**Kick-off memo: volleyball serving machine**

Clubs and schools lack coaches who can serve hundreds of even balls in a session. We will build a wheeled, mains-powered machine that throws volleyballs one after another over the net, for serve-reception and defence drills. It works indoors, on sprung sports floors, several hours a day.

**Ball:** size 5, 650 to 670 mm round, 260 to 280 g, 0.29 to 0.32 bar.

**Throw**
- 15 to 55 km/h, as float, topspin or backspin
- A ball every 6 s or faster
- Aim at least 20° to each side, and from 15° down to 30° up
- Release height: lowest setting 1.75 m or less, highest 2.5 m or more, with at least 1 m between them; full change within 90 s

**Use**
- Holds at least 20 balls when raised; players refill it by hand without lifting a ball over anything higher than 1.3 m
- The coach sets speed, interval, height and aim from anywhere on the court, up to 20 m away
- An emergency stop on the machine; whatever throws the ball falls to half speed within 2 s

**Moving and storing**
- Passes a store door 0.8 m wide and 2.2 m high, and stands in a bay 1.3 m deep
- Not over 170 kg, and rolled by one person
- Must not tip on a 10° slope in any direction, even when raised

**Supply:** 230 V socket, IEC 60320 C14 inlet, 360 W rated input.

**Business:** 300 machines a year. Works cost up to €2,400; all tooling together up to €50,000. Processes and suppliers are open.

## Design

## What one throw demands

At 55 km/h (15.3 m/s) a 280 g ball carries ½ × 0.28 × 15.3² = 33 J. That is little energy, but it must arrive in a few hundredths of a second, so something has to store it. A float serve needs no spin, and the other serves need spin both ways.

The other hard demands pull against each other: balls go in below 1.3 m, leave above 2.5 m, and the machine must still pass a 2.2 m door.

## Where the balls wait and how they climb

| Question | Chosen | Alternative | Why it loses |
|---|---|---|---|
| Throwing | Two driven wheels, one above the other | One wheel against a pad | It always spins the ball, so no float |
| Store | Spiral round the column | Hopper on the head | Loading height is over 1.3 m |
| Height | Column of three tubes | One sliding tube | Lowest release is 1.83 m |
| Way up | Stack pushed from below | Chain elevator | Needs a take-up for a path that changes by over 1 m |

The single slide fails at the brief's own limits. 1,000 mm of travel, 358 of engagement and a foot at 218 put the tube's top at 1,576. The release point lies about 250 higher.

The spiral's rim is highest at 1.07 m. It falls 246 mm a turn, or 12.5° at the balls' track, so they roll down in single file without a stirrer. A chute takes them behind the column, where a cage rises with the head and slides over a fixed tube of 220 bore. Four prongs bridge the gap between tube and raised cage. Wire runners lead the top ball forward into the head.

## Lifting the head 1.2 m with one motor

Square tubes of 100, 80 and 60 mm nest in each other. A Tr20x4 screw lifts the middle tube by 600. A leaf chain over a pulley that rises with that tube draws the inner one out by another 600.

The chain doubles the load. With 50 kg budgeted on the inner tube (the parts come to about 40) and 10 kg for the middle stage, the nut carries (2 × 50 + 10) × 9.81 = 1.1 kN. The 4 N m motor gives 4 × 2π / 0.004 × 0.35 = 2.2 kN; the rest is for guide friction. The screw's 4° lead angle is below the friction angle of about 6° (greased bronze on steel), so it holds without a brake.

Stock tube varies in size. Acetal collars therefore bear on two walls, and glide screws take up the other two.

## Wheels that store the throw

The wheels are 140 in diameter with centres 300 apart. The 160 gap squeezes a ball by 47 to 53 mm.

- **Speed:** 55 km/h needs 2,080 rpm; the motors turn at 3,000.
- **Energy:** each tread alone stores about 74 J at that speed, so 120 W motors suffice.
- **Push:** the ball stays in contact for about 174 mm, so the mean force is 33 / 0.174 = 190 N.
- **Squeeze:** at most about 0.5 kN a wheel (0.032 N/mm² on a flattened patch of 15,500 mm²). Each motor reaches into its hub, so this load acts close to the motor's front bearing. A second bearing holds the shaft's far end.

## Aiming against the recoil

The head hangs from the upper wheel's axis. I take 13 kg with a horizontal lever of at most 0.135 m: 17 N m. A throw adds 190 N × 0.15 m = 28 N m, briefly. The 5.2 N m worm motor with a 6:1 sector gives 31 N m, enough to aim but below the sum of 45. The sector therefore drives its spindle through rubber cushions between three dogs, which soften the blow to the worm. Whether they soften it enough has still to be worked out from their stiffness and the worm's peak strength, then tested.

Pan uses the same housing, spindle, sector and pinion. The sector's 35° to each side covers both ranges: 25° each way, and 20° down to 35° up.

## Pushing a stack of twelve

Raised, about twelve balls stand above the feeder: 12 × 0.28 × 9.81 = 33 N. A 41 mm crank rocks a lever that lifts one ball past two pawls, which then hold the stack. The lever's nose is 268 from its pivot and the link's pin 87, so the weight alone asks 33 × 268/87 × 0.041 = 4 N m. Friction of the balls on each other and on the tube dominates: I estimate 20 N m, or 30 with tacky balls, against a rated 35.

## What 300 a year and €50,000 of tools allow

An injection mould for a skirt 660 mm wide would take most of the tooling money. Vacuum forming needs only a one-sided tool, so the large rounded covers are 3 mm ABS with draft and a trim line.

| Pieces | Material | Process | What it asks of the shape |
|---|---|---|---|
| Frame, cage | Steel S235 | Sawn, laser-cut, bent, welded | Flat blanks and straight lengths |
| Cabinet panels, yoke, pan box | Aluminium 5754 | Laser-cut, bent, welded | Bends no tighter than the sheet is thick |
| Column tubes | Stainless 304 | Sawn, drilled | Adjustable guides |
| Covers, spiral, throat | ABS | Vacuum formed, trimmed | Draft; throat in halves |
| Head frame, hubs | Aluminium 6061-T6 | Laser-cut, milled, turned | Milled seats line up the wheels |
| Treads | NBR rubber | Moulded on the hub | Slight crown |
| Gears, spindles | Steel C45 | Turned, hobbed | Shared by pan and tilt |
| Guides, pawls, shoes | Acetal | Milled, laser-cut | Plain plates |
| Handset shells | PA12 | Sintered | No draft needed |

The spiral is eight quarter-turn dishes and three ramps. A ramp is a dish trimmed narrower, so one forming tool serves all eleven.

With cabinet panels, yoke and pan box in steel too, on a 6 mm base plate, the machine would weigh 190 kg, 20 too many. Aluminium takes 13 kg out of the panels, 5 out of the yoke and 4 out of the pan box, and a 4 mm base plate saves 7: 190 − 29 = 161 kg. With the head raised, the weight saved would lie 1.2 m up on average. The centre of mass lies at about 1.1 m, so the machine tips no sooner without it.

Aluminium is only a third as stiff as steel, so the yoke's base is bent from 6 mm instead of 4. I estimate that a throw's recoil then nods the head by about 0.3°, the same each time. How long the aluminium welds last under it is to be tested.

Motors, bearings, screw, chain, castors and power supply are bought.

## Leads to a head that rises and turns

Supply and controller sit in the rear cabinet. Four leads climb through an energy chain to M12 plugs on the pan box. From there the tilt and wheel leads pass through the hollow pan spindle, and the wheel leads through the idle tilt spindle too. A radio handset replaces a cable across the court; the machine's antenna stands outside the aluminium back panel.

The stop button cuts the motor rails and lays a 1 ohm resistor across the wheels.

## Building and servicing it

1. Weld the frame; fit castors, wheels and feeder, then cabinet shell and drum.
2. Build the spiral on the outer tube and bolt the column on from below.
3. Build both lift stages, screw and chain on the bench and lower them in as one cartridge.
4. Fit skirt, electrics and remaining lower covers.
5. Fit pan box, cage, yoke and head; latch on the hood.

Three toggle latches free the hood to clear a jam. The head unplugs at the pan box, and the back panel opens the electrics.

## Check against the brief

| Target | Verdict |
|---|---|
| Ball size | To be tested: 216 between upper wheel and throat for 213, but only about 1 mm to spare on the spiral, under its arms and beside the column |
| 15 to 55 km/h, spin | To be tested: treads reach 79 km/h before slip |
| Ball every 6 s | To be tested: 4.6 s at the rated 13 rpm, if the feeder's friction is as estimated |
| Aim | Met: ±25° for ±20°, −20° to +35° for −15° to +30° |
| Release height | Met: at most 1.59 m lowered for 1.75, at least 2.76 m raised for 2.5, and 1.2 m between them for 1 |
| Height change in 90 s | Met: 60 s at rated speed |
| 20 balls | Met: 12 on the spiral and 12 in the stack |
| Loading below 1.3 m | Met: 1.07 m |
| Control from 20 m | To be tested |
| Emergency stop | Met: on the back panel |
| Half speed in 2 s | To be tested; estimate 1.5 s |
| Door and bay | Met: 0.66 m wide for 0.8, 2.01 m high for 2.2, 1.13 m long for 1.3 |
| 170 kg | To be weighed: estimate 161 kg, which leaves only 9 for leads, chain and thicker stock |
| Rolled by one person | To be tested |
| Several hours a day on a sprung floor | To be tested: wear of treads, guides and chain, and marks from the nylon castors |
| 10° slope | To be tested; estimate 11° sideways when raised |
| 230 V, C14 inlet | Met |
| 360 W | To be tested as a mean: the wheels briefly take 2 × 8 A × 24 V = 384 W after a throw |
| Cost and tooling | Not costed: parts and tools must be quoted against €2,400 and €50,000 before release; served by formed covers, one spiral tool, shared joints and stock tube |

Trade-offs I accept:
- Frame and column stay in steel, as long as the weighed machine keeps within 170 kg without lighter ones.
- The lift must stay locked out while the wheels throw.
- On the way down, surplus balls must be let out through idling wheels.
- There is no hand drive for the lift.

One need is missed, and I don't accept that: nothing notices a slack chain. If the inner tube sticks on the way down, the 40 kg on it can drop when it comes free, so before release the chain must get a switch that stops the descent as soon as it slackens.

For that, the chain's fixed anchor must ride on a spring and sink when the pull is gone. The spring, the anchor's guide and the switch that watches it have to be worked out for the 44 mm between the thrust housing and the lowered middle foot; the model has none of them yet.

design.py (build123d, millimetres) builds the pieces and their assembly, and ends with product, the parts list, where each made piece names the folder of its shop programs. Its other words: bodies: what moves as one, the first standing still; joins: how the copies of a body hold; joints: a tree, each at 0 in the pose drawn; stops: copies that meet at the end of a range; loops: pins that close a linkage; couples: gears, screws, belts and cables; rolls: how it runs on the floor; cables: drawn only; order: each copy with the way it comes from, and how far; show: about six seconds of the product at work; along: threaded on before the wire is fixed; beside: lies by the product; yearly: how many are made in a year; spec: the ratings, loads, sizes and flows of such a product; drives: what moves each axis; tools: tool points with their payload; unit: two parts of one bought reducer or screw. Part 1 of 6:

FILE: design.py
"""Volleyball serving machine: spiral store, ball feeder, telescopic column and a two-wheel head that pans and tilts."""

import math
from functools import cache

from build123d import *

# The origin lies on the floor under the column; the machine throws toward -y.
# An outline is a list of corners (a, b) or (a, b, radius), counter-clockwise.

BALL_D = 207  # size 5 volleyball
STORED_BALLS = (-55, 17, 195, 265, 335, 405, 581, 651, 721, 791)  # degrees down the spiral from the front of its top turn
STACKED_BALLS = 7
SIDES = (-1, 1)

# Vacuum-formed covers
SKIN = 3  # wall after forming
RUN_OUT = 25  # each cover is formed this far past its trim line
HEM_Z, DECK_Z = 95, 290
SEAM_Y = 216  # skirt meets plinth
SKIRT_R, SKIRT_MOUTH_R = 328, 306.5
SKIRT_SIDE = [(SKIRT_R + 2, 60), (318, DECK_Z, 10), (0, DECK_Z)]
ROAD_WHEEL_D, ROAD_WHEEL_W, TRACK, AXLE_Y = 180, 44, 566, -149
AXLE_Z = ROAD_WHEEL_D / 2
ARCH_R, ARCH_TOP, ARCH_X, ARCH_GAP_R, ARCH_GAP_TOP = 99, 214, 330, 70, 178
BUTTRESS_SIDE = [(-272, 70), (-110, 70), (-125, 284), (-192, 284), (-262, 170, 120)]
BUTTRESS_FRONT = [(-274, 70), (274, 70), (268, 195, 120), (238, 284), (-238, 284), (-268, 195, 120)]
VENTS = [(85, 242, 221), (74, 203, 187), (62, 165, 153)]  # half width, height of the ends, height of the middle
VENT_W = 15
PLINTH_SIDE = [(266, 70), (263, 132, 25), (252, 158, 14), (249, 222, 10), (246, 230, 10), (243, 298, 9)]
PLINTH_CORNER = (222, 762)  # centre of the rear corners
PLINTH_LIP = 9  # the opening's radius there
PITCH, RIM_Z, DISH_R, DISH_HOLE_R = 246, 975, 300, 74  # spiral; RIM_Z: top turn, at the front
DISH = [(DISH_R + 14, -16), (DISH_R - 1, -16, 3), (DISH_R - 4, 2, 7), (DISH_R - 17, 0, 7), (262, -48, 60), (249, -60, 8), (240, -62, 8), (232, -77, 8), (222, -79, 8), (212, -94, 20), (132, -94, 20), (105.5, -58, 12), (60, -56)]
DISH_LIP, DISH_FLOOR, RAMP_R, TRACK_R, TRACK_Z = 2, -94, 270, 176, 19.5
DIMPLES, DIMPLE_R, DIMPLE_DEPTH = (153, 191), 6, 4.5  # screw seats
DISH_COUNT, RAMP_COUNT = 8, 3  # quarter turns above and inside the drum
SEAM_STRAP, SEAM_SCREW_X, FLOOR_STRAP_R, RIM_STRAP_Z = (30, 10, 3), 9, 190, -11  # under the seams
DRUM_R, DRUM_DRAFT, DRUM_RIM_Z, DRUM_LIP, DRUM_END_Y = 305, 2, 490, 8.5, 240
DRUM_FOOT_Z, DRUM_STEP_Z, DRUM_TOP = 270, 548, 579
CABINET = [(-222, 689), (-222, 428), (-114, 325), (114, 325), (222, 428), (222, 689)]
CAP = [(-229, 662, 16), (-229, 425, 20), (-117, 318, 20), (117, 318, 20), (229, 425, 20), (229, 662, 16)]
CAP_Z, CAP_STEP_Z, CAP_EAVES_Z, CAP_TOP, CAP_RIDGE_X = 1360, 1385, 1424, 1466, 112
CAP_HEM = [(-1.5, CAP_Z - RUN_OUT), (0.3, CAP_STEP_Z - 4), (5, CAP_STEP_Z + 6)]  # inset, height
CAP_PANEL, CAP_PANEL_AT, CAP_PANEL_DEEP = (48, 82), (154, 597), 2.5  # sunk in each slope
CAGE_Y, CAGE_HOLE_R = 480, 147
CHAIN_W, CHAIN_T, CHAIN_TURN, CHAIN_R, CHAIN_ASIDE = 28, 20, -30, 169, 54  # energy chain, and the plane of its loop beside the cage

# Head: x across, origin on the tilt axis, which is the upper wheel's axis
TILT_Y, TILT_Z, TILT = -10, 1713, 14
WHEEL_D, WHEEL_W, TREAD_W, WHEELS_APART = 140, 86, 82, 300
MUZZLE_X, MUZZLE_Y, SIDE_T, SIDE_W, BAR_H, BAR_PROUD = 127, -88, 10, 45, 64, 3
BAR_T, BAR_SEAT = 12, 2  # each bar is let into the sides and has one milled seat for both feet of its wheel
BAR_Y = MUZZLE_Y - BAR_PROUD + BAR_T
FOOT_Y = BAR_Y - BAR_SEAT
ELBOW_R, ELBOW_SWEEP, HOPPER_R, HOPPER_SWEEP, HOPPER_GAP = 117, 289, 124, 294, 8
ELBOW = [(-80, -245), (68, -245, 10), (68, -300), (310, -300), (310, -88), (70, -20, 20), (32, -60, 10), (-80, -52, 8)]
HOPPER = [(48, -112, 60), (190, -250), (310, -250), (310, 108), (84, 115, 8), (46, 76, 20)]
COVER_X = 131  # rim of the yoke covers; their outlines are y, z from the tilt axis
SHOULDER = [  # x, then the outline there
    (COVER_X - RUN_OUT, [(-80, 62, 76), (-80, -52, 76), (50, -114, 42), (235, -122, 36), (238, 92, 24), (72, 112, 30), (10, 85, 20)]),
    (188, [(-60, 48, 60), (-60, -40, 60), (48, -97, 34), (226, -103, 30), (228, 88, 20), (72, 106, 26), (18, 69, 22)]),
    (215, [(-42, 37, 46), (-42, -31, 46), (46, -73, 22), (214, -75, 18), (215, 80, 14), (68, 94, 18), (30, 56, 30)])]
LEG_LEAN = 3  # the leg gets flatter toward the shoulder
LEG_SCREW = (0.725, 0.65)  # in the leg's front wall: share of its length and of its depth
LEG = [
    (COVER_X - RUN_OUT, [(-38, -48, 20), (102, -274, 150), (102, -409, 16), (250, -409, 16), (226, -173, 400), (228, -48, 20)]),
    (148, [(-22, -55, 18), (109, -271, 150), (107, -405, 14), (230, -405, 14), (204, -173, 400), (208, -55, 18)]),
    (168, [(22, -60, 14), (138, -267, 150), (130, -386, 12), (214, -386, 12), (186, -173, 400), (192, -60, 14)])]
COVER_POST_D, COVER_POSTS, LEG_POST = 20, [(150, 58), (150, -55)], (170, -345)
HOPPER_SCREWS, THROAT_SCREWS = [(84, -122)], [(-66, -72), (-66, -106), (-66, -140)]
GUARD_AT, GUARD_R, GUARD_T, GUARD_FOLD, GUARD_WING, GUARD_SCREWS = 45, 73, 1.5, 25, 20, (88, 108)  # behind the upper wheel
UPRIGHT_X, UPRIGHT_T = 130, 6
UPRIGHT = [(-48, 48, 46), (-48, -30, 46), (36, -100, 60), (116, -270, 100), (116, -400, 12), (226, -400, 12), (202, -175, 100), (210, 78, 15), (70, 94, 15), (20, 48, 20)]
YOKE_Y, YOKE_W, YOKE_H, YOKE_T, BRIDGE_W, PAN_BUFFERS = 160, 90, 30, 6, 56, [(-82, 1325), (82, 1325)]
BRIDGE_Z = 16  # between the base's flanges: the leads over its gland stay under the lower wheel as the head recoils
EAR_R = 34
HUB_D, HUB_CUP_D, HUB_WEB = 96, 80, (-28, -8)
MOTOR_D, MOTOR_L, MOTOR_SHAFT_D, KEY = 70, 110, 12, (16, 4, 4)  # key DIN 6885
BLOCK_X, BLOCK_T, BLOCK_H, CLAMP_R, CLAMP_SLIT, PINCH_Z, PINCH_W = 45, 15, 54, 44, 3, 51, 26
BAR_SCREW_Z = 20
LEAD_CLIP_Z = -218  # on the back of the left muzzle side, for the lower motor's lead
SMALL_BEARING, THRUST_BEARING, JOINT_BEARING = (12, 28, 8), (15, 42, 13), (30, 55, 13)  # 6001, 6302, 6006
TIGHT = 0.02  # outer rings in their seats, N7
OUTBOARD_X = -49  # inner face of the wheel's second bearing
END_WASHER_T = 2

# Pan and tilt joints: z along the axis, from the face of the plate that carries the housing
HOUSING_D, HOUSING_L, HOUSING_PCD, SPIGOT_D, SPIGOT_L = 84, 38, 72, 62, 3
JOINT_GAP, FLANGE_D, FLANGE_T, FLANGE_PCD, PILOT_D, SPINDLE_BORE, SPINDLE_END, SPINDLE_FLAT = 9, 54, 8, 44, 26, 20, 65, 13
BEARING_Z, MOTOR_PLATE_T, GEAR_Z, GEAR_W, PINION_HUB = (2, 28), 4, 48, 8, (20, 6)
DOGS, DOG_ROOT_R, DOG_TIP_R, SECTOR_BOSS_R, CUSHION_D, CUSHION_T, CUSHION_SQUEEZE, CUSHION_SEAT = 3, 21, 41, 47, 16, 8, 1, 0.5
SECTOR_WASHER_D, SECTOR_WASHER_T, SECTOR_SHIM_T = 68, 1.5, 0.2
NUT_Z = GEAR_Z + GEAR_W + SECTOR_SHIM_T + SECTOR_WASHER_T
MODULE, SECTOR_TEETH, PINION_TEETH, BACKLASH, SECTOR_HALF = 1.5, 108, 18, 0.1, 35
GEAR_CENTRES = MODULE * (SECTOR_TEETH + PINION_TEETH) / 2
PAN_RANGE, TILT_RANGE = (-25, 25), (-20, 35)
BUFFER_D, HOME_R, SWITCH_L, SWITCH_GAP, PAN_MOTOR_TURN = 15, 70, 25, 0.8, 65
TILT_STOP, TILT_STOP_R, TILT_STOP_PAST = (15, 6.4, 12), 56, 8.5  # outside, bore, length; its centre stands so many degrees past the sector's sweep
# Worm gear motors: gearbox (x0, x1, width, height), motor (diameter, end), shaft (diameter, length), boss, thread (diameter, depth), holes
AIM_MOTOR = dict(box=(-40, 18, 40, 33), motor=(36, -121), shaft=(8, 15), boss=1, thread=(4, 6), holes=[(x, y) for x in (-35, 13) for y in (-15, 15)])
LIFT_GEAR = dict(box=(-48, 35, 70, 46), motor=(52, -185), shaft=(20, 2), boss=2, thread=(5, 9), holes=[(x, y) for x in (-20, 20) for y in (-20, 20)])
FEED_GEAR = dict(box=(-71, 50, 100, 72), motor=(63, -210), shaft=(18, 29), boss=2, thread=(6, 12), holes=[(x, y) for x in (-26.5, 26.5) for y in (-26.5, 26.5)])

# Pan box
PAN_Y, PAN_R, PAN_TOP, PAN_BOTTOM, PAN_WALL, PAN_PLATE_T = 150, 150, 1303, 1215, 2, 6
NOSE_X, NOSE_Y, NOSE_END_Y, NOSE_TOP, NOSE_BOTTOM = 82, -55, 28, 1325, 1247
RISER = NOSE_TOP - PAN_PLATE_T - PAN_TOP
ARM_Y, ARM_W, ARM_T, ARM_FOOT, ARM_TOP, ARM_SLOT = 292, 50, 6, 40, 35, 8  # carries the cage, which is set on slots both ways
GROMMET_D, UPRIGHT_GROMMET = 22, (160, -372)
FLOOR_Y, FLOOR_T, FLOOR_POST_L, FLOOR_POSTS = 56, 1.5, 80, [(-100, 90), (100, 90), (0, 287)]
HEAD_SOCKETS = {"pan": (-40, 276), "tilt": (38, 252), "upper": (59, 264), "lower": (38, 276)}  # IEC 61076-2 M12
SOCKET_THREAD, SOCKET_H, PLUG_L = 16, 14, 42

# Column
STAGE, OVERRUN, TUBE_WALL, SLIDE_PLAY = 600, 6, 3, 0.3
OUTER, MIDDLE, INNER = (100, 218, 1218), (80, 282, 1305), (60, 315, 1309)  # width, foot, top
COLLAR_T, COLLAR_DEEP, PEG_ASIDE, PEG_PLAY, GUIDE_T, FOOT_T, STOP_T = 4, 24, 20, 0.1, 12, 10, 4
TUBE_SCATTER, GLIDE_L, GLIDE_PLAY, GUIDE_SHIFT = 1.6, 16, 0.1, 1  # stock tube to EN 10219-2, and what takes it up
COLUMN_FLANGE, COLUMN_BOLTS, DRIVE_Z, DRIVE_T, TOP_FLANGE, TOP_BOLTS = 170, 70, 200, 8, 98, 40
THRUST_D, THRUST_H, THRUST_SCREWS, MOTOR_SCREW_SINK = 90, 20, [(-40, 0), (40, 0)], (10.5, 3.5)
SCREW_D, SCREW_LEAD, SCREW_L, SCREW_JOURNAL_L, SCREW_TAIL_L, SCREW_KEY_Z = 20, 4, 670, 18.5, 41, -31
NUT_D, NUT_L, NUT_FLANGE, NUT_HOLES = 32, 44, (55, 36, 12), 22.5  # flange: diameter, flats, thickness
ANCHOR_L, ANCHOR_PIN_Z, ANCHOR_RISE = 22, 13, 8
PUSH_D, PUSH_WALL, PUSH_TOP, PULLEY_R, PULLEY_W, PULLEY_Z, CHAIN_HOLE_D = 32, 2, 1215, 27, 11, 44, 14
FORK_W, FORK_H, FORK_PEG, FORK_GAP, PULLEY_PIN_D, PULLEY_PIN_SEAT = 30, 82, 20, 12, 10, 9.97
MIDDLE_GUIDE_SCREWS, INNER_GUIDE_SCREWS = [(35, 16), (16, 35)], [(23.5, 10), (10, 23.5)]
SPIRAL_ARM = (150, 40, 22, 8)  # length, width at root and tip, thickness
STAY_Z, STAY_T, STAY_PLATE, STAY_CLAMP_Z, STAY_CLAMP_H, STAY_CHEEK = 1140, 6, (86, 68, 4), 1132, 32, 10

# Chassis and cabinet frame
TUBE, CHASSIS_Z, RAIL_X, CHASSIS_X, REAR_Y, BASE_T = 40, 100, 140, 235, 765, 4
BASE_Z = CHASSIS_Z + TUBE + BASE_T
DRIVER_HOLE_D = 20
AXLE_D, AXLE_L, JOURNAL_D = 20, 110, 15
TUBE_CAP_T = 3
CASTOR_X, CASTOR_Y, CASTOR_D, CASTOR_TRAIL, CASTOR_STEM_D, CASTOR_STEM_L, PAD_T = 205, 708, 75, 30, 12, 15, 12
POST, POST_Y, LEGS_Y, DECK_T, ROOF_Z, ROOF_T = 30, 472, (300, 472, 745), 4, 1336, 4
RIB_T, RIB_ANGLES, DRUM_SCREW_Z, SKIRT_SCREW_Z = 8, (0, -125, 125), 305, 170
STUD_D, STUD_Y, STUD_Z, DECK_POST_D, DECK_SCREWS = 12, 367, 110, 16, [(-206, 371), (206, 371)]
PANEL_T, PANEL_TOP, STILE_T = 1.5, 1378, 3
PANEL_X = CABINET[-1][0] - PANEL_T
PANEL_NOTCH = [(689, 966), (580, 1044)]
DOOR_X, DOOR_TOP = 126, 510  # the balls' way in
DOOR_GUARD, DOOR_GUARD_TURN = (108, 305), 32  # from each jamb to the drum
STILE = [(645, DECK_Z), (720, DECK_Z), (720, 972), (610, 1058), (610, ROOF_Z), (545, ROOF_Z), (545, 1025), (645, 950)]
HANDLE_D, HANDLE_X, HANDLE_Y, HANDLE_TOP, HANDLE_BEND, BRACE_Y, BRACE_Z = 32, 208, 744, 1342, 64, 642, 972
LUG, LUG_SCREWS = (90, 36, 4), [(56, 0), (80, 0)]
BACK_X, BACK_T, BACK_Y, BACK_TOP_Y, BACK_KNEE_Z = 190, 2, 746, 646, 975
TRAY_Y, TRAY_Z, TRAY_H, TRAY_T, TRAY_SCREWS = 650, 790, 280, 3, [(700, z) for z in (675, 780, 885)]
SUPPLY, SUPPLY_X, SUPPLY_HOLES = (225, 124, 41), -135, [(x, y) for x in (-75, 75) for y in (-25, 25)]
BOARD, BOARD_X, STANDOFF_H = (240, 190, 1.6), 65, 12
BOARD_HOLES = [(x, y) for x in (-114, -36, 42, 114) for y in (-88, 88)] + [(-114, 0), (-36, 20), (42, 0), (114, 0)]
SOCKETS = {"lift": (-75, -82), "feed": (-10, -82), "radio": (58, -78), "supply": (92, -82),
           "pan": (-95, 82), "tilt": (-58, 82), "wheels": (20, 82), "stop": (66, 82), "brake": (96, 82)}
SOCKET_PEGS, SOCKET_PEG_D, MAIN_FUSE, FUSE_PEG_D = {"wheels": [(-8, 3.2), (8, 3.2)], "lift": [(3.2, -6.2), (3.2, 6.2)]}, 3, (98, -64), 2.4
RESISTOR_AT, RESISTOR_HOLES = (40, 908), [(-20, -10.5), (20, 10.5)]
EARTH_BAR, EARTH_BAR_AT, EARTH_WAYS, EARTH_SCREWS = (96, 9, 9), (704, 560), (-24, -12, 0, 12, 24), (-40, 40)
INLET_AT, STOP_AT, STOP_DEEP, BOOT_DEEP, MAINS_D, MAINS_CLIP_Z = (-135, 420), (-150, 1250), 47, 42, 6.5, 560
LEAD_D, GLAND_THREAD, GLAND_H, ROOF_GLAND = 6.5, 25, 20, (172, 575)
CLIP_HOLE_X, CLIP_T, CLIP_EYE_Z = 12, 1.2, MAINS_D / 2 + 1.1  # P-clips

# Cage and hood; angles count from +x about the cage's axis
RAIL, RAIL_R, RAIL_HOLE_D, RAIL_HOLE_PITCH = 14, 122, 5, 32
REAR_RAILS, FRONT_RAILS, WIRES_AT, RIBS_AT, LATCHES_AT = (30, 150), (210, 330), (0, 180), (70, 110, 250, 290), (3, 123, 243)
WIRE_D, ROD_D, ROD_R, ROD_LEAD_IN = 5, 6, 141, 60  # the cage runs 4 clear of the rods and of the ball tube
HOOP_R = RAIL_R + RAIL / 2 + WIRE_D / 2
BAND_Z, BAND_R, BAND_H, BAND_T, GUIDE_BAND_T, RING_T = 1524, 152, 20, 3, 2, 4
HOOD_Z = BAND_Z + 2 * RING_T
REAR_RAIL_Z, FRONT_RAIL_Z, RIB_Z, ROD_TOP, SEAT_Z, GUIDE_RING_Z, GUIDE_RING_R, SLIDER_H = 296, 392, 510, 1521, 500, 1000, 152, 20
CAGE_RIB_T, RIB_RAMP, SLIDER_W = 3, 50, 30
BORE_R, BORE_WALL, BORE_FOOT, BORE_MOUTH, BORE_SLOT_TOP, BORE_TOP = 110, 1, 330, 484, 514, 1460  # ball tube
PRONGS_AT, PRONG_LAP, PRONG_L = (45, 135, 225, 315), 120, 310  # from the tube's top into the raised cage
HOOPS_Z, HOOD_HOOPS_Z = range(530, 1400, 200), (1700, 1851)
LOOPS_Z, LOOP_FALL, DROP_Y, DROP_Z, CRADLE_Y = (1932, 1985), 8, 118, 1843, 340
DROP_L, RUNNER_X, RUNNER_LAP = 50, 25, 2  # the drop ring reaches back over the hopper
SIDE_RIB_Y, RING_TABS_AT, RING_TAB_L = 160, (205, 335), 30
ROLLER_D, ROLLER_W, ROLLER_Y, ROLLER_Z = 62, 20, 595, 1914
LATCH_HOLES = [(0, -13), (0, -23)]
CHAIN_L, CHAIN_END_L, CHAIN_PITCH, CHAIN_BEND, CHAIN_SCREWS = 1000, 200, 25, 38, [(-7, -22), (7, -22)]

# Feeder; points are y, z
CHUTE_Y, CHUTE_Z, CHUTE_FALL, CHUTE_T, CHUTE_X, CHUTE_SLOT, FENCE_H, HEADROOM = 88, 292, 12, 2, 110, 17, 110, 224
BALL_GUIDE_X = -25  # on the side of the chute's long fence: it turns a climbing ball off that fence
CHEEK_X, CHEEK_T, LEVER_T, SHOE_T, LINK_T, CRANK_T, LEVER_SHAFT_D = 38, 6, 6, 8, 8, 15, 12
CRANK_HUB_D, CRANK_KEY, CRANK_KEYWAY_TO, LEVER_SWITCH, LEVER_SWITCH_L = 40, (16, 6, 6), 11.8, (655, 213), 50  # key DIN 6885
LEVER_AT, NOSE_AT, NOSE_R, APRON, CRANK_AT, CRANK_R, LEVER_PIN = (715, 272), (460, 189), 20, 24, (686, 520), 41, (630, 254)
SHOE_SCREWS = {-1: [(460, 189), (478, 138)], 1: [(466, 163), (494, 114)]}
PAWL_X, PAWL_Z, PAWL_TIP_X, PAWL_TIP_R, PAWL_SLOT_R, PAWL_SWING, STACK_Z = 150, 413, 78, 8, 22, 34, 546
PAWL_SHIM_T = 0.5  # leaves a pawl 0.6 of end play in the thickest plate to EN 15860
SHOULDER_D, SHOULDER_L, PIVOT_THREAD_L = 8, 10, 11  # ISO 7379 pivot screws

# Handset: x across, y toward the display, its back on z = 0
HANDSET = [(0, -86, 62), (32, -72, 7), (30, -5, 400), (31, 72, 7), (0, 85, 62), (-31, 72, 7), (-30, -5, 400), (-32, -72, 7)]
FACE = [(0, -61, 46), (26.5, -48, 3), (26.5, 70, 4), (0, 81, 58), (-26.5, 70, 4), (-26.5, -48, 3)]
HANDSET_WALL, HANDSET_SEAM_Z, HANDSET_TOP, FACE_T, MAT_T, KEY_H = 2, 15, 23, 1, 1, 7
MAT_Y, KEY_TRAVEL, WEB_H, WEB_FLARE, WEB_T, PILL_D, PILL_T = (-42, 32), 1, 1.2, 1, 0.7, 3, 0.5
HATCH, HATCH_Y, HATCH_PLAY, CATCH_W, CATCH_L, CATCH_H, CATCH_T, CATCH_BARB = (30, 56), -34.5, 0.25, 10, 6, 11, 1.2, 0.6
WINDOW, WINDOW_Y, PAD_Y = (42, 36), 51, 6
KEY_BOARD, KEY_BOARD_HOLES = (52, 142), [(x, y) for x in (-22, 22) for y in (-64, 30)]
KEYS = dict(round=[(-17.5, 22.5), (17.5, 22.5)], small=[(x, -12) for x in (-20, -7, 7, 20)], rocker=[(-17.5, -27), (17.5, -27)], arrow=[(x, y) for x in (-6, 6) for y in (-23, -33)])
CONTACTS = sorted([*[(x, PAD_Y + y) for x, y in ((0, 0), (-16, 0), (16, 0), (0, 10), (0, -10))], *[(x, y + end) for x, y in KEYS["rocker"] for end in (-6, 6)],
                   *KEYS["round"], *KEYS["small"], *KEYS["arrow"]], key=lambda at: (-at[1], at[0]))


# ---------------------------------------------------------------- sketch helpers

UP = (Align.CENTER, Align.CENTER, Align.MIN)
DOWN = (Align.CENTER, Align.CENTER, Align.MAX)


def sin(degrees):
    return math.sin(math.radians(degrees))


def cos(degrees):
    return math.cos(math.radians(degrees))


def tan(degrees):
    return math.tan(math.radians(degrees))


def polar(r, degrees, about=(0, 0)):
    return about[0] + r * cos(degrees), about[1] + r * sin(degrees)


def radius_of(corner):
    return corner[2] if len(corner) > 2 else 0


def run(points, radii, closed=False):
    """Straights through the points, with an arc in each corner that has a radius."""
    points, edges, stops = [Vector(p) for p in points], [], []
    for k, (p, r) in enumerate(zip(points, radii)):
        if not r:
            stops.append((p, None, p))
            continue
        a, b = (points[k - 1] - p).normalized(), (points[(k + 1) % len(points)] - p).normalized()
        half = a.get_angle(b) / 2
        stops.append((p + a * (r / tan(half)), p + (a + b).normalized() * (r / sin(half) - r), p + b * (r / tan(half))))
    for k, (first, middle, last) in enumerate(stops):
        if middle is not None:
            edges.append(Edge.make_three_point_arc(first, middle, last))
        following = stops[(k + 1) % len(stops)][0]
        if (closed or k + 1 < len(stops)) and (following - last).length > 1e-5:
            edges.append(Edge.make_line(last, following))
    return Wire(edges)


def outline(corners, plane=Plane.XY):
    """The face inside an outline, looking along the plane's normal."""
    face = Face(run([c[:2] for c in corners], [radius_of(c) for c in corners], closed=True))
    return plane * (face if face.normal_at().Z > 0 else -face)


def oblong(a0, a1, b0, b1, r=0):
    return [(a0, b0, r), (a1, b0, r), (a1, b1, r), (a0, b1, r)]


def mirrored(half):
    """A whole outline from its half at positive a."""
    return half + [(-c[0], *c[1:]) for c in reversed(half)]


def inset(corners, by, closed=True):
    """The outline moved to its left by so much, with radii that stay concentric."""
    points, moved = [Vector(*c[:2]) for c in corners], []
    for k, p in enumerate(points):
        a, b = (p - points[k - 1]).normalized(), (points[(k + 1) % len(points)] - p).normalized()
        if not closed and k in (0, len(points) - 1):
            a = b = a if k else b
        q = p + Vector(-a.Y - b.Y, a.X + b.X) * (by / (1 + a.dot(b)))
        r = radius_of(corners[k])
        moved.append((q.X, q.Y, r and r - math.copysign(1, a.cross(b).Z) * by))
    return moved


def strip(corners, thickness):
    """The section of a sheet that lies to the left of an open line."""
    return corners + inset(corners, thickness, closed=False)[::-1]


def on_plane(shape, plane):
    """The edges that lie in a plane."""
    return [e for e in shape.edges() if all(abs(plane.to_local_coords(e @ t).Z) < 1e-3 for t in (0, 0.4, 1))]


def creases(shape):
    """The edges where two faces meet at an angle."""
    normals = {}
    for face in shape.faces():
        for edge in face.edges():
            normals.setdefault(edge, []).append(face.normal_at(edge @ 0.5))
    return [edge for edge, both in normals.items() if both[0].get_angle(both[-1]) > 5]


def holes(points, d):
    """Through holes along z."""
    with Locations(*points):
        Hole(d / 2)


def rod(d, z0, z1, mode=Mode.ADD):
    with Locations((0, 0, z0)):
        Cylinder(d / 2, z1 - z0, align=UP, mode=mode)


def block(x0, x1, y0, y1, z0, z1, r=0, mode=Mode.ADD):
    extrude(outline(oblong(x0, x1, y0, y1, r), Plane.XY.offset(z0)), z1 - z0, mode=mode)


def square(width, z0, z1, r=0, mode=Mode.ADD):
    block(-width / 2, width / 2, -width / 2, width / 2, z0, z1, r, mode)


def box_tube(width, wall, length):
    square(width, 0, length, 2 * wall)
    square(width - 2 * wall, 0, length, wall, Mode.SUBTRACT)


def corners_of(x, y):
    return [(a * x, b * y) for a in SIDES for b in SIDES]


def steps(sizes, inside=False, edge=0.5):
    """Points (r, z) along a row of (diameter, from, to), with a chamfer on each edge that stands out."""
    points, way = [], -1 if inside else 1
    for k, (d, z0, z1) in enumerate(sizes):
        first, last = (j in (-1, len(sizes)) or way * (d - sizes[j][0]) > 2 * edge for j in (k - 1, k + 1))
        points += [(d / 2 - way * edge, z0), (d / 2, z0 + edge)] if first else [(d / 2, z0)]
        points += [(d / 2, z1 - edge), (d / 2 - way * edge, z1)] if last else [(d / 2, z1)]
    return points


def turned(outside, inside=()):
    bore = steps(inside, True) if inside else [(0, outside[0][1]), (0, outside[-1][2])]
    revolve(outline(steps(outside) + bore[::-1], Plane.XZ), Axis.Z)


def bent(path, d, wall=0):
    """Wire or tube along a path."""
    with BuildSketch(Plane(path @ 0, z_dir=path % 0)) as section:
        Circle(d / 2)
        if wall:
            Circle(d / 2 - wall, mode=Mode.SUBTRACT)
    sweep(section.sketch, path)


def line_of(corners):
    return run([c[:2] for c in corners], [radius_of(c) for c in corners])


def d_hole(d, flat, z0, z1):
    """A hole with a flat at this x."""
    with BuildSketch(Plane.XY.offset(z0)) as hole:
        Circle(d / 2)
        with Locations((flat + math.copysign(d / 2, flat), 0)):
            Rectangle(d, d, mode=Mode.SUBTRACT)
    extrude(hole.sketch, z1 - z0, mode=Mode.SUBTRACT)


def gear(teeth):
    """An involute spur gear, 20 degrees, with a tooth on +x."""
    pitch = MODULE * teeth / 2
    base, root, tip = pitch * cos(20), pitch - 1.25 * MODULE, pitch + MODULE
    involute = lambda r: math.degrees(math.tan(math.acos(base / r)) - math.acos(base / r))
    half = lambda r: 90 / teeth - math.degrees(BACKLASH / 2 / pitch) + involute(pitch) - involute(max(r, base))
    radii = [max(base, root) + (tip - max(base, root)) * t for t in (0, 0.15, 0.5, 1)]
    edges = []
    for a in (360 * k / teeth for k in range(teeth)):
        for side in SIDES:
            edges.append(Edge.make_spline([Vector(polar(r, a + side * half(r))) for r in radii]))
            if root < base:
                edges.append(Edge.make_line(polar(root, a + side * half(root)), polar(base, a + side * half(root))))
        edges.append(Edge.make_three_point_arc(polar(tip, a - half(tip)), polar(tip, a), polar(tip, a + half(tip))))
        edges.append(Edge.make_three_point_arc(polar(root, a + half(root)), polar(root, a + 180 / teeth), polar(root, a + 360 / teeth - half(root))))
    face = Face(Wire(edges))
    return face if face.normal_at().Z > 0 else -face


# ---------------------------------------------------------------- where the copies stand

def facing(point, z, x=None):
    return Plane(origin=point, x_dir=x, z_dir=z).location


def across(x, y=0, z=0):
    """For a piece drawn in y, z with its thickness toward +x."""
    return facing((x, y, z), (1, 0, 0), (0, 1, 0))


def radial(degrees, z=0):
    """The upright plane through the column, so many degrees round from the front toward +x."""
    return Plane((0, 0, z), (sin(degrees), -cos(degrees), 0), (-cos(degrees), -sin(degrees), 0))


def round_cage(r, degrees, z):
    return Pos(0, CAGE_Y, z) * Rot(0, 0, degrees) * Pos(r, 0, 0)


def on_wall(degrees, low, high, z, about=(0, 0)):
    """The place at height z on the wall from low to high, (r, z) each, so many degrees round from the front; its z looks outward."""
    lean = math.degrees(math.atan2(low[0] - high[0], high[1] - low[1]))
    return Pos(*about) * Rot(0, 0, degrees - 90) * facing((low[0] - (z - low[1]) * tan(lean), 0, z), (cos(lean), 0, sin(lean)), (0, 1, 0))


RUNNER_FROM, RUNNER_TO = (y + s * math.sqrt(HOOP_R ** 2 - RUNNER_X ** 2) for y, s in ((DROP_Y + DROP_L, 1), (CAGE_Y, -1)))


def runner_z(y):
    """The hood's runners lie on the top hoop and on the drop ring, and carry the ball clear of both."""
    return DROP_Z + WIRE_D + (HOOD_HOOPS_Z[1] - DROP_Z) * (y - RUNNER_FROM) / (RUNNER_TO - RUNNER_FROM)


def on_dish(rim, degrees):
    """The place for a strap on the upper face of a dish's floor or outer wall; its z looks at the balls."""
    (r0, z0, _), (r1, z1, _) = DISH[3:5]
    r, z, slope = (r0 + (r1 - r0) * (RIM_STRAP_Z - z0) / (z1 - z0), RIM_STRAP_Z, (r0 - r1, z0 - z1)) if rim else (FLOOR_STRAP_R, DISH_FLOOR, (1, 0))
    onward = Vector(r, 0, -PITCH / math.tau)
    return Rot(0, 0, degrees) * facing((0, -r, z - PITCH * degrees / 360), Vector(0, -slope[0], slope[1]).cross(onward), onward)


def seam_screw(rim, degrees, side):
    """The top of a strap's screw, flush with the face that the balls roll on."""
    return on_dish(rim, degrees) * Pos(side * SEAM_SCREW_X, 0)


LEG_PLANES = [Plane.YZ.offset(LEG[0][0]), *[Plane((x, 0, 0), (0, 1, 0), (cos(LEG_LEAN), 0, sin(LEG_LEAN))) for x, _ in LEG[1:]]]
UPRIGHT_EDGE = Plane((0, *UPRIGHT[2][:2]), (1, 0, 0), (0, UPRIGHT[3][1] - UPRIGHT[2][1], UPRIGHT[2][0] - UPRIGHT[3][0]))


def on_leg(side):
    """The place of the screw in the front wall of a yoke cover's leg; its z looks outward."""
    (along, out), flip = LEG_SCREW, lambda v: Vector(side * v.X, v.Y, v.Z)
    rim, waist = (Edge.make_line(*[plane.from_local_coords(c[:2]) for c in corners[:2]]) for (_, corners), plane in zip(LEG[:2], LEG_PLANES))
    rise = waist @ along - rim @ along
    normal = flip(((rim % 0) * (1 - out) + (waist % 0) * out).cross(rise))
    return facing(flip(rim @ along + rise * out), normal, normal.cross(UPRIGHT_EDGE.z_dir))


def stored_ball(degrees):
    """A ball that rides on the two shoulders of the spiral's groove."""
    return Pos(*polar(TRACK_R, degrees - 90), RIM_Z + TRACK_Z - PITCH * degrees / 360) * Rot(degrees, 2 * degrees, 0)


HERE, FLIP = Location(), Rot(180, 0, 0)
YOKE = Pos(0, TILT_Y, TILT_Z)
HEAD = YOKE * Rot(-TILT, 0, 0)
WHEELS = [HEAD * across(0, 0, z) for z in (0, -WHEELS_APART)]
CLAMPS = [WHEELS[0] * Pos(0, 0, BLOCK_X), WHEELS[1] * Pos(0, 0, BLOCK_X + BLOCK_T) * FLIP]
JOINTS = [facing((0, PAN_Y, PAN_TOP - PAN_PLATE_T), (0, 0, -1), (0, 1, 0)),  # pan, driven side of tilt, idle side of tilt
          *[YOKE * facing((s * (UPRIGHT_X + UPRIGHT_T), 0, 0), (s, 0, 0), (0, cos(5), -sin(5))) for s in SIDES]]
OFF_MIDDLE = [0, TILT - sum(TILT_RANGE) / 2, sum(TILT_RANGE) / 2 - TILT]
SPINDLES = [at * Rot(0, 0, turn) for at, turn in zip(JOINTS, OFF_MIDDLE)]
AIM_MOTORS = [at * Pos(GEAR_CENTRES, 0, HOUSING_L) * Rot(0, 0, turn) for at, turn in zip(JOINTS, (PAN_MOTOR_TURN, 180))]
AIM_SHAFTS = [at * Pos(GEAR_CENTRES, 0, HOUSING_L) * Rot(0, 0, 180 / PINION_TEETH - turn * SECTOR_TEETH / PINION_TEETH) for at, turn in zip(JOINTS[:2], OFF_MIDDLE)]
SWEEPS = [SECTOR_HALF + (high - low) / 2 for low, high in (PAN_RANGE, TILT_RANGE)]  # of the sectors' edges
CUSHIONS = [polar((DOG_ROOT_R + DOG_TIP_R) / 2, 180 / DOGS * (k + 0.5)) for k in range(2 * DOGS)]
LIFT_MOTOR = Pos(0, 0, DRIVE_Z) * Rot(0, 0, 90)
THRUST_TOP = DRIVE_Z + DRIVE_T + THRUST_H
SCREW_AT = Pos(0, 0, DRIVE_Z + DRIVE_T + THRUST_BEARING[2])
FORK = Pos(0, 0, PUSH_TOP) * Rot(0, 0, 45)
PULLEY = FORK * across(0, 0, PULLEY_Z)
NUT = Pos(0, 0, MIDDLE[1] - FOOT_T) * Rot(0, 0, 45)
QUARTERS = [Pos(0, 0, RIM_Z - PITCH * k / 4) * Rot(0, 0, 90 * k) for k in range(-1, DISH_COUNT + RAMP_COUNT - 1)]
SEAMS = [(at, rim) for k, at in enumerate(QUARTERS[:-1], 1) for rim in (False, True) if k < DISH_COUNT or not rim]
GUIDES = [[Pos(0, 0, foot - FOOT_T - GUIDE_T) * Rot(0, 0, a) for a in (0, 180)] for _, foot, _ in (MIDDLE, INNER)]
CHAIN_TOP = round_cage(CHAIN_R, CHAIN_TURN, BAND_Z) * Pos(0, CHAIN_ASIDE)
CHAIN_END = round_cage(CHAIN_R, CHAIN_TURN, ROOF_Z) * Pos(0, CHAIN_ASIDE - 2 * CHAIN_BEND) * Rot(0, 0, 180)
SLANT = math.degrees(math.atan2(CABINET[4][1] - CABINET[3][1], CABINET[4][0] - CABINET[3][0]))
JAMB = (DOOR_X, CABINET[3][1] + (DOOR_X - CABINET[3][0]) * tan(SLANT))
RESISTOR = facing((RESISTOR_AT[0], TRAY_Y + TRAY_T, RESISTOR_AT[1]), (0, 1, 0), (-1, 0, 0))
EARTH = facing((STILE_T - PANEL_X, *EARTH_BAR_AT), (1, 0, 0), (0, 0, 1))
MAINS_CLIP = facing((INLET_AT[0], BACK_Y - BACK_T, MAINS_CLIP_Z), (0, -1, 0), (1, 0, 0))
LEAD_CLIP = HEAD * facing((MUZZLE_X - SIDE_T / 2 - CLIP_HOLE_X, MUZZLE_Y + SIDE_W, LEAD_CLIP_Z), (0, 1, 0), (1, 0, 0))
CASTORS = [Pos(s * CASTOR_X, CASTOR_Y, CHASSIS_Z) for s in SIDES]
FORKS = [at * Rot(0, 0, 35) for at in CASTORS]
AXLES = [facing((s * (TRACK - ROAD_WHEEL_W) / 2, AXLE_Y, AXLE_Z), (s, 0, 0), (0, 0, 1)) for s in SIDES]
STUDS = [on_wall(90 * s, *PLINTH_SIDE[:2], STUD_Z, (0, STUD_Y)) for s in SIDES]
REAR_STUDS = [on_wall(180, *PLINTH_SIDE[:2], STUD_Z, (s * RAIL_X, PLINTH_CORNER[1] - PLINTH_CORNER[0])) for s in SIDES]
LUGS = [Pos(s * x, y, z) * Rot(0, 0, 90 + 90 * s) for s in SIDES for x, y, z in ((HANDLE_X + LUG[1] / 2, HANDLE_Y, DECK_Z), (HANDLE_X - HANDLE_D / 2, BRACE_Y - 20, ROOF_Z + ROOF_T))]
SUPPLY_AT = facing((SUPPLY_X, TRAY_Y + TRAY_T, TRAY_Z), (0, 1, 0), (0, 0, -1))
BOARD_AT = facing((BOARD_X, TRAY_Y + STANDOFF_H, TRAY_Z), (0, 1, 0), (-1, 0, 0))
INLET = facing((INLET_AT[0], BACK_Y, INLET_AT[1]), (0, 1, 0), (-1, 0, 0))
STOP = facing((STOP_AT[0], BACK_TOP_Y, STOP_AT[1]), (0, 1, 0), (-1, 0, 0))
ANTENNA = facing((-STOP_AT[0], BACK_TOP_Y, STOP_AT[1]), (0, 1, 0), (-1, 0, 0))
LINK_ANGLE = math.degrees(math.atan2(LEVER_PIN[1] - CRANK_AT[1], LEVER_PIN[0] - CRANK_AT[0]))
LINK_L = math.dist(LEVER_PIN, CRANK_AT) - CRANK_R
LINK_X, CRANK_X = LEVER_T / 2 + 1.8, LEVER_T / 2 + LINK_T + 3.6  # a washer and its play on each side
CRANK = across(0, *CRANK_AT) * Rot(0, 0, LINK_ANGLE)
LINK = CRANK * Pos(CRANK_R, 0, LINK_X)
FEED_MOTOR = facing((CHEEK_X + CHEEK_T, *CRANK_AT), (-1, 0, 0), (0, 0, 1))
BACK_STOP_Y = CAGE_Y + round(math.sqrt((BALL_D / 2) ** 2 - CHUTE_SLOT ** 2))
BALL_SENSOR = facing((56, BACK_STOP_Y + CHUTE_T, 313), (0, 1, 0))
PAWLS = [facing((s * PAWL_X, CAGE_Y, PAWL_Z), (0, -s, 0), (s, 0, 0)) for s in SIDES]
LUG_Y = CAGE_Y - (SHOULDER_L + PAWL_SHIM_T) / 2
PAWL_PINS = [facing((s * (PAWL_X - r), LUG_Y, PAWL_Z), (0, 1, 0)) for s in SIDES for r in (0, -PAWL_SLOT_R)]
LATCHES = [round_cage(BAND_R, a, HOOD_Z) * across(0) for a in LATCHES_AT]
HOPPER_FIXINGS = [[YOKE * facing((s * HOPPER_R, y, z), (-s, 0, 0)) for y, z in HOPPER_SCREWS + COVER_POSTS + [polar(r, GUARD_AT) for r in GUARD_SCREWS]] for s in SIDES]
HANDSET_AT = Pos(620, -250, 0) * Rot(0, 0, -35)
THROAT_TRACK = ELBOW_SWEEP - SKIN - BALL_D / 2

PLACES = {
    # chassis and frame
    "Side rail": [facing((s * RAIL_X, AXLE_Y + TUBE / 2, CHASSIS_Z + TUBE / 2), (0, 1, 0), (1, 0, 0)) for s in SIDES],
    "End tube": [across(-CHASSIS_X, y, CHASSIS_Z + TUBE / 2) for y in (AXLE_Y, REAR_Y)],
    "Cross tube": [across(TUBE / 2 - RAIL_X, s * COLUMN_BOLTS, CHASSIS_Z + TUBE / 2) for s in SIDES],
    "Base plate": [Pos(0, 0, BASE_Z - BASE_T)],
    "Stub axle": AXLES,
    "Tube cap": [facing((s * CHASSIS_X, AXLE_Y, CHASSIS_Z + TUBE / 2), (s, 0, 0), (0, 0, 1)) for s in SIDES],
    "Castor pad": CASTORS,
    "Side stud": [at * Pos(0, 0, -SKIN) * FLIP for at in STUDS],
    "Rear stud": [at * Pos(0, 0, -SKIN) * FLIP for at in REAR_STUDS],
    "Column post": [Pos(x, y, BASE_Z) for x, y in corners_of(COLUMN_BOLTS, COLUMN_BOLTS)],
    "Drum rib": [radial(a).offset(-RIB_T / 2).location for a in RIB_ANGLES],
    "Deck leg": [Pos(s * (PANEL_X - POST / 2), y, BASE_Z) for s in SIDES for y in LEGS_Y],
    "Deck post": [Pos(x, y, BASE_Z) for x, y in DECK_SCREWS],
    "Deck": [Pos(0, 0, DECK_Z - DECK_T)],
    "Cabinet post": [Pos(s * (PANEL_X - POST / 2), POST_Y, DECK_Z) * Rot(0, 0, 90 - 90 * s) for s in SIDES],
    "Stile": [across(-PANEL_X), across(PANEL_X - STILE_T)],
    "Roof plate": [Pos(0, 0, ROOF_Z)],
    "Tube seat": [Pos(0, CAGE_Y, SEAT_Z)], "Guide ring": [Pos(0, CAGE_Y, GUIDE_RING_Z)], "Ball tube": [round_cage(0, 90, 0)],
    "Tube prong": [round_cage(BORE_R, a, BORE_TOP) * Rot(90, 0, 0) for a in PRONGS_AT],
    "Long guide rod": [round_cage(ROD_R, a, BASE_Z) for a in REAR_RAILS + FRONT_RAILS],
    "Short guide rod": [round_cage(ROD_R, a, ROOF_Z) for a in RIBS_AT],
    "Guide band": [Pos(0, CAGE_Y, ROD_TOP - BAND_H + 4)],
    "Road wheel": AXLES,
    "Castor stem": CASTORS,
    "Castor fork": FORKS,
    "Castor wheel": [at * facing((-CASTOR_TRAIL, 0, CASTOR_D / 2 - CHASSIS_Z), (0, 1, 0)) for at in FORKS],
    # covers and store
    "Skirt": [HERE], "Plinth": [HERE], "Drum": [HERE], "Cap": [HERE], "Cabinet shell": [HERE], "Back panel": [HERE],
    "Door guard": [facing((s * x, y, DECK_Z + 2), (0, 0, 1), (s * sin(DOOR_GUARD_TURN), -cos(DOOR_GUARD_TURN), 0)) * Rot(90, 0, 0) for s in SIDES for x, y in [polar(2, SLANT - 4.5, JAMB)]],
    "Spiral dish": [at * Rot(0, 0, -45) for at in QUARTERS[:DISH_COUNT]],
    "Drum ramp": [at * Rot(0, 0, -45) for at in QUARTERS[DISH_COUNT:]],
    "Spiral arm": [at * Pos(0, -OUTER[0] / 2, DISH_FLOOR - DIMPLE_DEPTH - SKIN) * Rot(0, 0, -90) for at in QUARTERS],
    "Seam strap": [at * on_dish(rim, 45) * Pos(0, 0, -SKIN - 0.05) * FLIP for at, rim in SEAMS],
    "Handle": [across(s * HANDLE_X, HANDLE_Y, HANDLE_TOP) for s in SIDES],
    "Handle brace": [across(s * HANDLE_X, HANDLE_Y, HANDLE_TOP) for s in SIDES],
    "Handle lug": LUGS,
    # feeder
    "Chute": [Pos(0, CHUTE_Y, CHUTE_Z) * Rot(-CHUTE_FALL, 0, 0)],
    "Ball guide": [across(BALL_GUIDE_X - CHEEK_T / 2)],
    "Chute web": [across(-CHEEK_X - CHEEK_T)],
    "Feeder cheek": [across(CHEEK_X)],
    "Feed lever": [across(-LEVER_T / 2)],
    "Lever shoe": [across(-LEVER_T / 2 - SHOE_T), across(LEVER_T / 2)],
    "Lever hub": [across(0, *LEVER_AT)],
    "Lever shaft": [across(0, *LEVER_AT)],
    "Lever bush": [facing((s * (CHEEK_X - 3.3), *LEVER_AT), (s, 0, 0)) for s in SIDES],
    "Feed crank": [CRANK * Pos(0, 0, CRANK_X)],
    "Feed link": [LINK],
    "Link bush": [LINK, LINK * Pos(LINK_L, 0, 0)],
    "Feed motor": [FEED_MOTOR],
    "Feed motor shaft": [CRANK * Pos(0, 0, CHEEK_X + CHEEK_T) * FLIP], "Crank key": [CRANK * Pos(0, 0, CHEEK_X + CHEEK_T) * FLIP],
    "Pawl": PAWLS,
    "Pawl lug": [Pos(0, LUG_Y - CHEEK_T / 2 - CAGE_Y, 0) * at for at in PAWLS],
    "Pivot washer": [LINK * Pos(0, 0, LINK_T + 0.1), LINK * Pos(LINK_L, 0, -1.7)], "Pawl shim": [at * Pos(0, 0, 0.1) for at in PAWL_PINS],
    # column
    "Drive plate": [Pos(0, 0, DRIVE_Z)],
    "Lift motor": [LIFT_MOTOR], "Lift motor shaft": [Pos(0, 0, DRIVE_Z)],
    "Thrust housing": [Pos(0, 0, DRIVE_Z + DRIVE_T)],
    "Thrust bearing inner": [Pos(0, 0, DRIVE_Z + DRIVE_T)], "Thrust bearing outer": [Pos(0, 0, DRIVE_Z + DRIVE_T)], "Thrust nut": [Pos(0, 0, DRIVE_Z + DRIVE_T) * FLIP],
    "Lead screw": [SCREW_AT], "Lead nut": [NUT],
    "Column flange": [Pos(0, 0, OUTER[1] - FOOT_T)],
    "Outer tube": [Pos(0, 0, OUTER[1])], "Middle tube": [Pos(0, 0, MIDDLE[1])], "Inner tube": [Pos(0, 0, INNER[1])],
    "Outer collar": [Pos(0, 0, OUTER[2]) * FLIP], "Middle collar": [Pos(0, 0, MIDDLE[2]) * FLIP],
    "Middle foot": [Pos(0, 0, MIDDLE[1] - FOOT_T)], "Inner foot": [Pos(0, 0, INNER[1] - FOOT_T)],
    "Middle guide": GUIDES[0], "Inner guide": GUIDES[1],
    "Stop block": [facing((0, s * MIDDLE[0] / 2, OUTER[2] - COLLAR_DEEP - STAGE - 10), (0, s, 0), (1, 0, 0)) for s in SIDES],
    "Push tube": [Pos(0, 0, MIDDLE[1])],
    "Pulley fork": [FORK], "Chain pulley": [PULLEY], "Pulley pin": [PULLEY * Pos(0, 0, -FORK_W / 2)],
    "Top flange": [Pos(0, 0, INNER[2])],
    "Stay plate": [facing((0, CABINET[2][1], STAY_Z), (0, -1, 0), (1, 0, 0))],
    "Stay backing": [facing((0, CABINET[2][1] + PANEL_T, STAY_Z), (0, 1, 0), (1, 0, 0))],
    "Stay bar": [Pos(0, 0, STAY_Z)],
    "Stay cheek": [facing((s * (OUTER[0] + STAY_CHEEK) / 2, 0.5 - OUTER[0] / 2, STAY_CLAMP_Z), (0, 1, 0), (1, 0, 0)) for s in SIDES],
    "Stay strap": [facing((0, -OUTER[0] / 2, STAY_CLAMP_Z), (0, -1, 0), (1, 0, 0))],
    # pan box, joints and yoke
    "Head plate": [Pos(0, 0, NOSE_TOP - PAN_PLATE_T)], "Pan plate": [Pos(0, 0, PAN_TOP - PAN_PLATE_T)],
    "Pan riser": [across(0, TOP_FLANGE / 2 + 13, PAN_TOP + RISER / 2)],
    "Pan box nose": [Pos(0, 0, NOSE_BOTTOM)], "Pan box wall": [Pos(0, 0, PAN_BOTTOM)],
    "Pan box floor": [Pos(0, 0, PAN_TOP - PAN_PLATE_T - FLOOR_POST_L - FLOOR_T)],
    "Cage arm": [across(-ARM_W / 2, ARM_Y, PAN_TOP)],
    "Joint housing": JOINTS,
    "Joint bearing inner": [at * Pos(0, 0, z) for at in JOINTS for z in BEARING_Z], "Joint bearing outer": [at * Pos(0, 0, z) for at in JOINTS for z in BEARING_Z],
    "Spindle": SPINDLES,
    "Gear spacer": [at * Pos(0, 0, BEARING_Z[1] + JOINT_BEARING[2]) for at in JOINTS[:2]],
    "Idle spacer": [JOINTS[2] * Pos(0, 0, BEARING_Z[1] + JOINT_BEARING[2])],
    "Bearing spacer": [at * Pos(0, 0, BEARING_Z[0] + JOINT_BEARING[2]) for at in JOINTS],
    **{f"Sector {ring}": [at * Pos(0, 0, GEAR_Z) for at in SPINDLES[:2]] for ring in ("gear", "hub")},
    "Sector cushion": [at * Pos(x, y, GEAR_Z) for at in SPINDLES[:2] for x, y in CUSHIONS],
    "Sector shim": [at * Pos(0, 0, GEAR_Z + GEAR_W) for at in JOINTS[:2]],
    "Sector washer": [at * Pos(0, 0, z - SECTOR_WASHER_T) for at in JOINTS[:2] for z in (GEAR_Z, NUT_Z)],
    "Spindle nut": [at * Pos(0, 0, NUT_Z) for at in JOINTS],

    "Pan motor plate": [JOINTS[0] * Pos(0, 0, HOUSING_L)], "Tilt motor plate": [JOINTS[1] * Pos(0, 0, HOUSING_L)],
    "Tilt stop": [JOINTS[1] * Pos(*polar(TILT_STOP_R, s * (SWEEPS[1] + TILT_STOP_PAST)), HOUSING_L + MOTOR_PLATE_T) for s in SIDES],
    "Aim motor": AIM_MOTORS, "Aim motor shaft": AIM_SHAFTS,
    "Pinion": [at * Pos(0, 0, GEAR_Z - HOUSING_L - 1) for at in AIM_SHAFTS],
    "Yoke base": [Pos(0, PAN_Y, PAN_TOP - PAN_PLATE_T + JOINT_GAP)],
    "Yoke bridge": [Pos(0, PAN_Y, PAN_TOP - PAN_PLATE_T + JOINT_GAP + BRIDGE_Z)],
    "Yoke upright": [YOKE * across(-UPRIGHT_X - UPRIGHT_T), YOKE * across(UPRIGHT_X)],
    "Right yoke cover": [YOKE], "Left yoke cover": [YOKE], "Right hopper half": [YOKE], "Left hopper half": [YOKE],
    "Cover post": [YOKE * facing((s * (UPRIGHT_X + UPRIGHT_T), y, z), (s, 0, 0)) for s in SIDES for y, z in COVER_POSTS],
    "Short cover post": [YOKE * facing((s * (UPRIGHT_X + UPRIGHT_T), *LEG_POST), (s, 0, 0), (0, 0, 1)) for s in SIDES],
    "Cover stud": [YOKE * on_leg(s) * Pos(0, 0, -SKIN - 0.05) * FLIP for s in SIDES],
    "Hopper spacer": [at * FLIP for side in HOPPER_FIXINGS for at in side],
    "Wheel guard": [YOKE * Rot(GUARD_AT - 90, 0, 0)],
    # head
    "Muzzle side": [HEAD * across(-MUZZLE_X), HEAD * across(MUZZLE_X - SIDE_T)],
    "Muzzle bar": [HEAD * facing((0, BAR_Y, z), (0, -1, 0), (1, 0, 0)) for z in (0, -WHEELS_APART)],
    "Right throat half": [HEAD], "Left throat half": [HEAD],
    "Motor clamp": CLAMPS,
    "Bearing block": [at * Pos(0, 0, -BLOCK_X - BLOCK_T) for at in WHEELS],
    "Launch motor": WHEELS, "Launch motor shaft": WHEELS, "Launch hub": WHEELS, "Launch tread": WHEELS,
    "Hub key": [at * Pos(MOTOR_SHAFT_D / 2 - 2.5, 0, z) * Rot(0, 90, 0) for at, z in (*[(wheel, sum(HUB_WEB) / 2) for wheel in WHEELS], (SCREW_AT, SCREW_KEY_Z))],
    "Hub sleeve": [at * Pos(0, 0, OUTBOARD_X) for at in WHEELS],
    "Hub bearing inner": [at * Pos(0, 0, OUTBOARD_X - SMALL_BEARING[2]) for at in WHEELS], "Hub bearing outer": [at * Pos(0, 0, OUTBOARD_X - SMALL_BEARING[2]) for at in WHEELS],
    "End washer": [*[at * Pos(0, 0, OUTBOARD_X - SMALL_BEARING[2]) * FLIP for at in WHEELS],
                   *[at * Pos(*hole) * FLIP for pair, points in zip(GUIDES, (MIDDLE_GUIDE_SCREWS, INNER_GUIDE_SCREWS)) for at in pair for hole in points]],
    "Axle washer": [at * Pos(0, 0, ROAD_WHEEL_W + 0.3) for at in AXLES],
    # cage and hood
    "Rear rail": [round_cage(RAIL_R, a, REAR_RAIL_Z) for a in REAR_RAILS], "Front rail": [round_cage(RAIL_R, a, FRONT_RAIL_Z) for a in FRONT_RAILS],
    "Rear hood rail": [round_cage(RAIL_R, a, HOOD_Z) for a in REAR_RAILS], "Front hood rail": [round_cage(RAIL_R, a, HOOD_Z) for a in FRONT_RAILS],
    "Cage slider": [round_cage(RAIL_R, a, REAR_RAIL_Z) for a in REAR_RAILS],
    "Hoop": [round_cage(0, REAR_RAILS[0], z) for z in (*HOOPS_Z, *HOOD_HOOPS_Z)], "Drop ring": [Pos(0, DROP_Y + DROP_L, DROP_Z)],
    "Cage wire": [round_cage(HOOP_R - WIRE_D, a, HOOPS_Z[0] - WIRE_D) for a in WIRES_AT],
    "Cage rib": [round_cage(RAIL_R, a, RIB_Z) * Rot(90, 0, 0) for a in RIBS_AT],
    "Hood rib": [round_cage(RAIL_R, a, HOOD_HOOPS_Z[1] + 2) * Rot(-90, 0, 0) for a in RIBS_AT],
    "Hood wire": [round_cage(HOOP_R - WIRE_D, a, HOOD_Z) for a in WIRES_AT],
    "Cage ring": [Pos(0, CAGE_Y, BAND_Z)], "Hood ring": [Pos(0, CAGE_Y, BAND_Z + RING_T)], "Cage band": [round_cage(0, 60, BAND_Z - BAND_H)],
    "Hood loop": [Pos(0, CAGE_Y + HOOP_R * sin(REAR_RAILS[0]) * (1 - cos(LOOP_FALL)), z) * Rot(LOOP_FALL, 0, 0) for z in LOOPS_Z],
    "Hood side rib": [Pos(s * (HOOP_R + WIRE_D), SIDE_RIB_Y, DROP_Z - WIRE_D) * Rot(0, 0, 90 + 90 * s) for s in SIDES],
    "Hood front rib": [Pos(0, DROP_Y - HOOP_R - WIRE_D, DROP_Z - WIRE_D)],
    "Ring tab": [Pos(0, DROP_Y, DROP_Z - WIRE_D) * Rot(0, 0, a) * across(HOOP_R - WIRE_D / 2) for a in RING_TABS_AT],
    "Hood cradle": [facing((0, CRADLE_Y, 0), (0, -1, 0), (1, 0, 0))],
    "Hood runner": [facing((s * RUNNER_X, RUNNER_FROM - RUNNER_LAP, runner_z(RUNNER_FROM - RUNNER_LAP)), (0, 1, runner_z(1) - runner_z(0))) for s in SIDES],
    "Roller lug": [across(-ROLLER_W / 2 - 0.2 - CHEEK_T, ROLLER_Y, ROLLER_Z)],
    "Deflector roller": [across(-ROLLER_W / 2, ROLLER_Y, ROLLER_Z)],
    "Toggle latch": LATCHES,
    "Energy chain": [CHAIN_TOP], "Chain end": [CHAIN_END],
    "Cable bush": [at * end for at in SPINDLES[::2] for end in (Pos(0, 0, -JOINT_GAP - SPIGOT_L) * FLIP, Pos(0, 0, SPINDLE_END))],
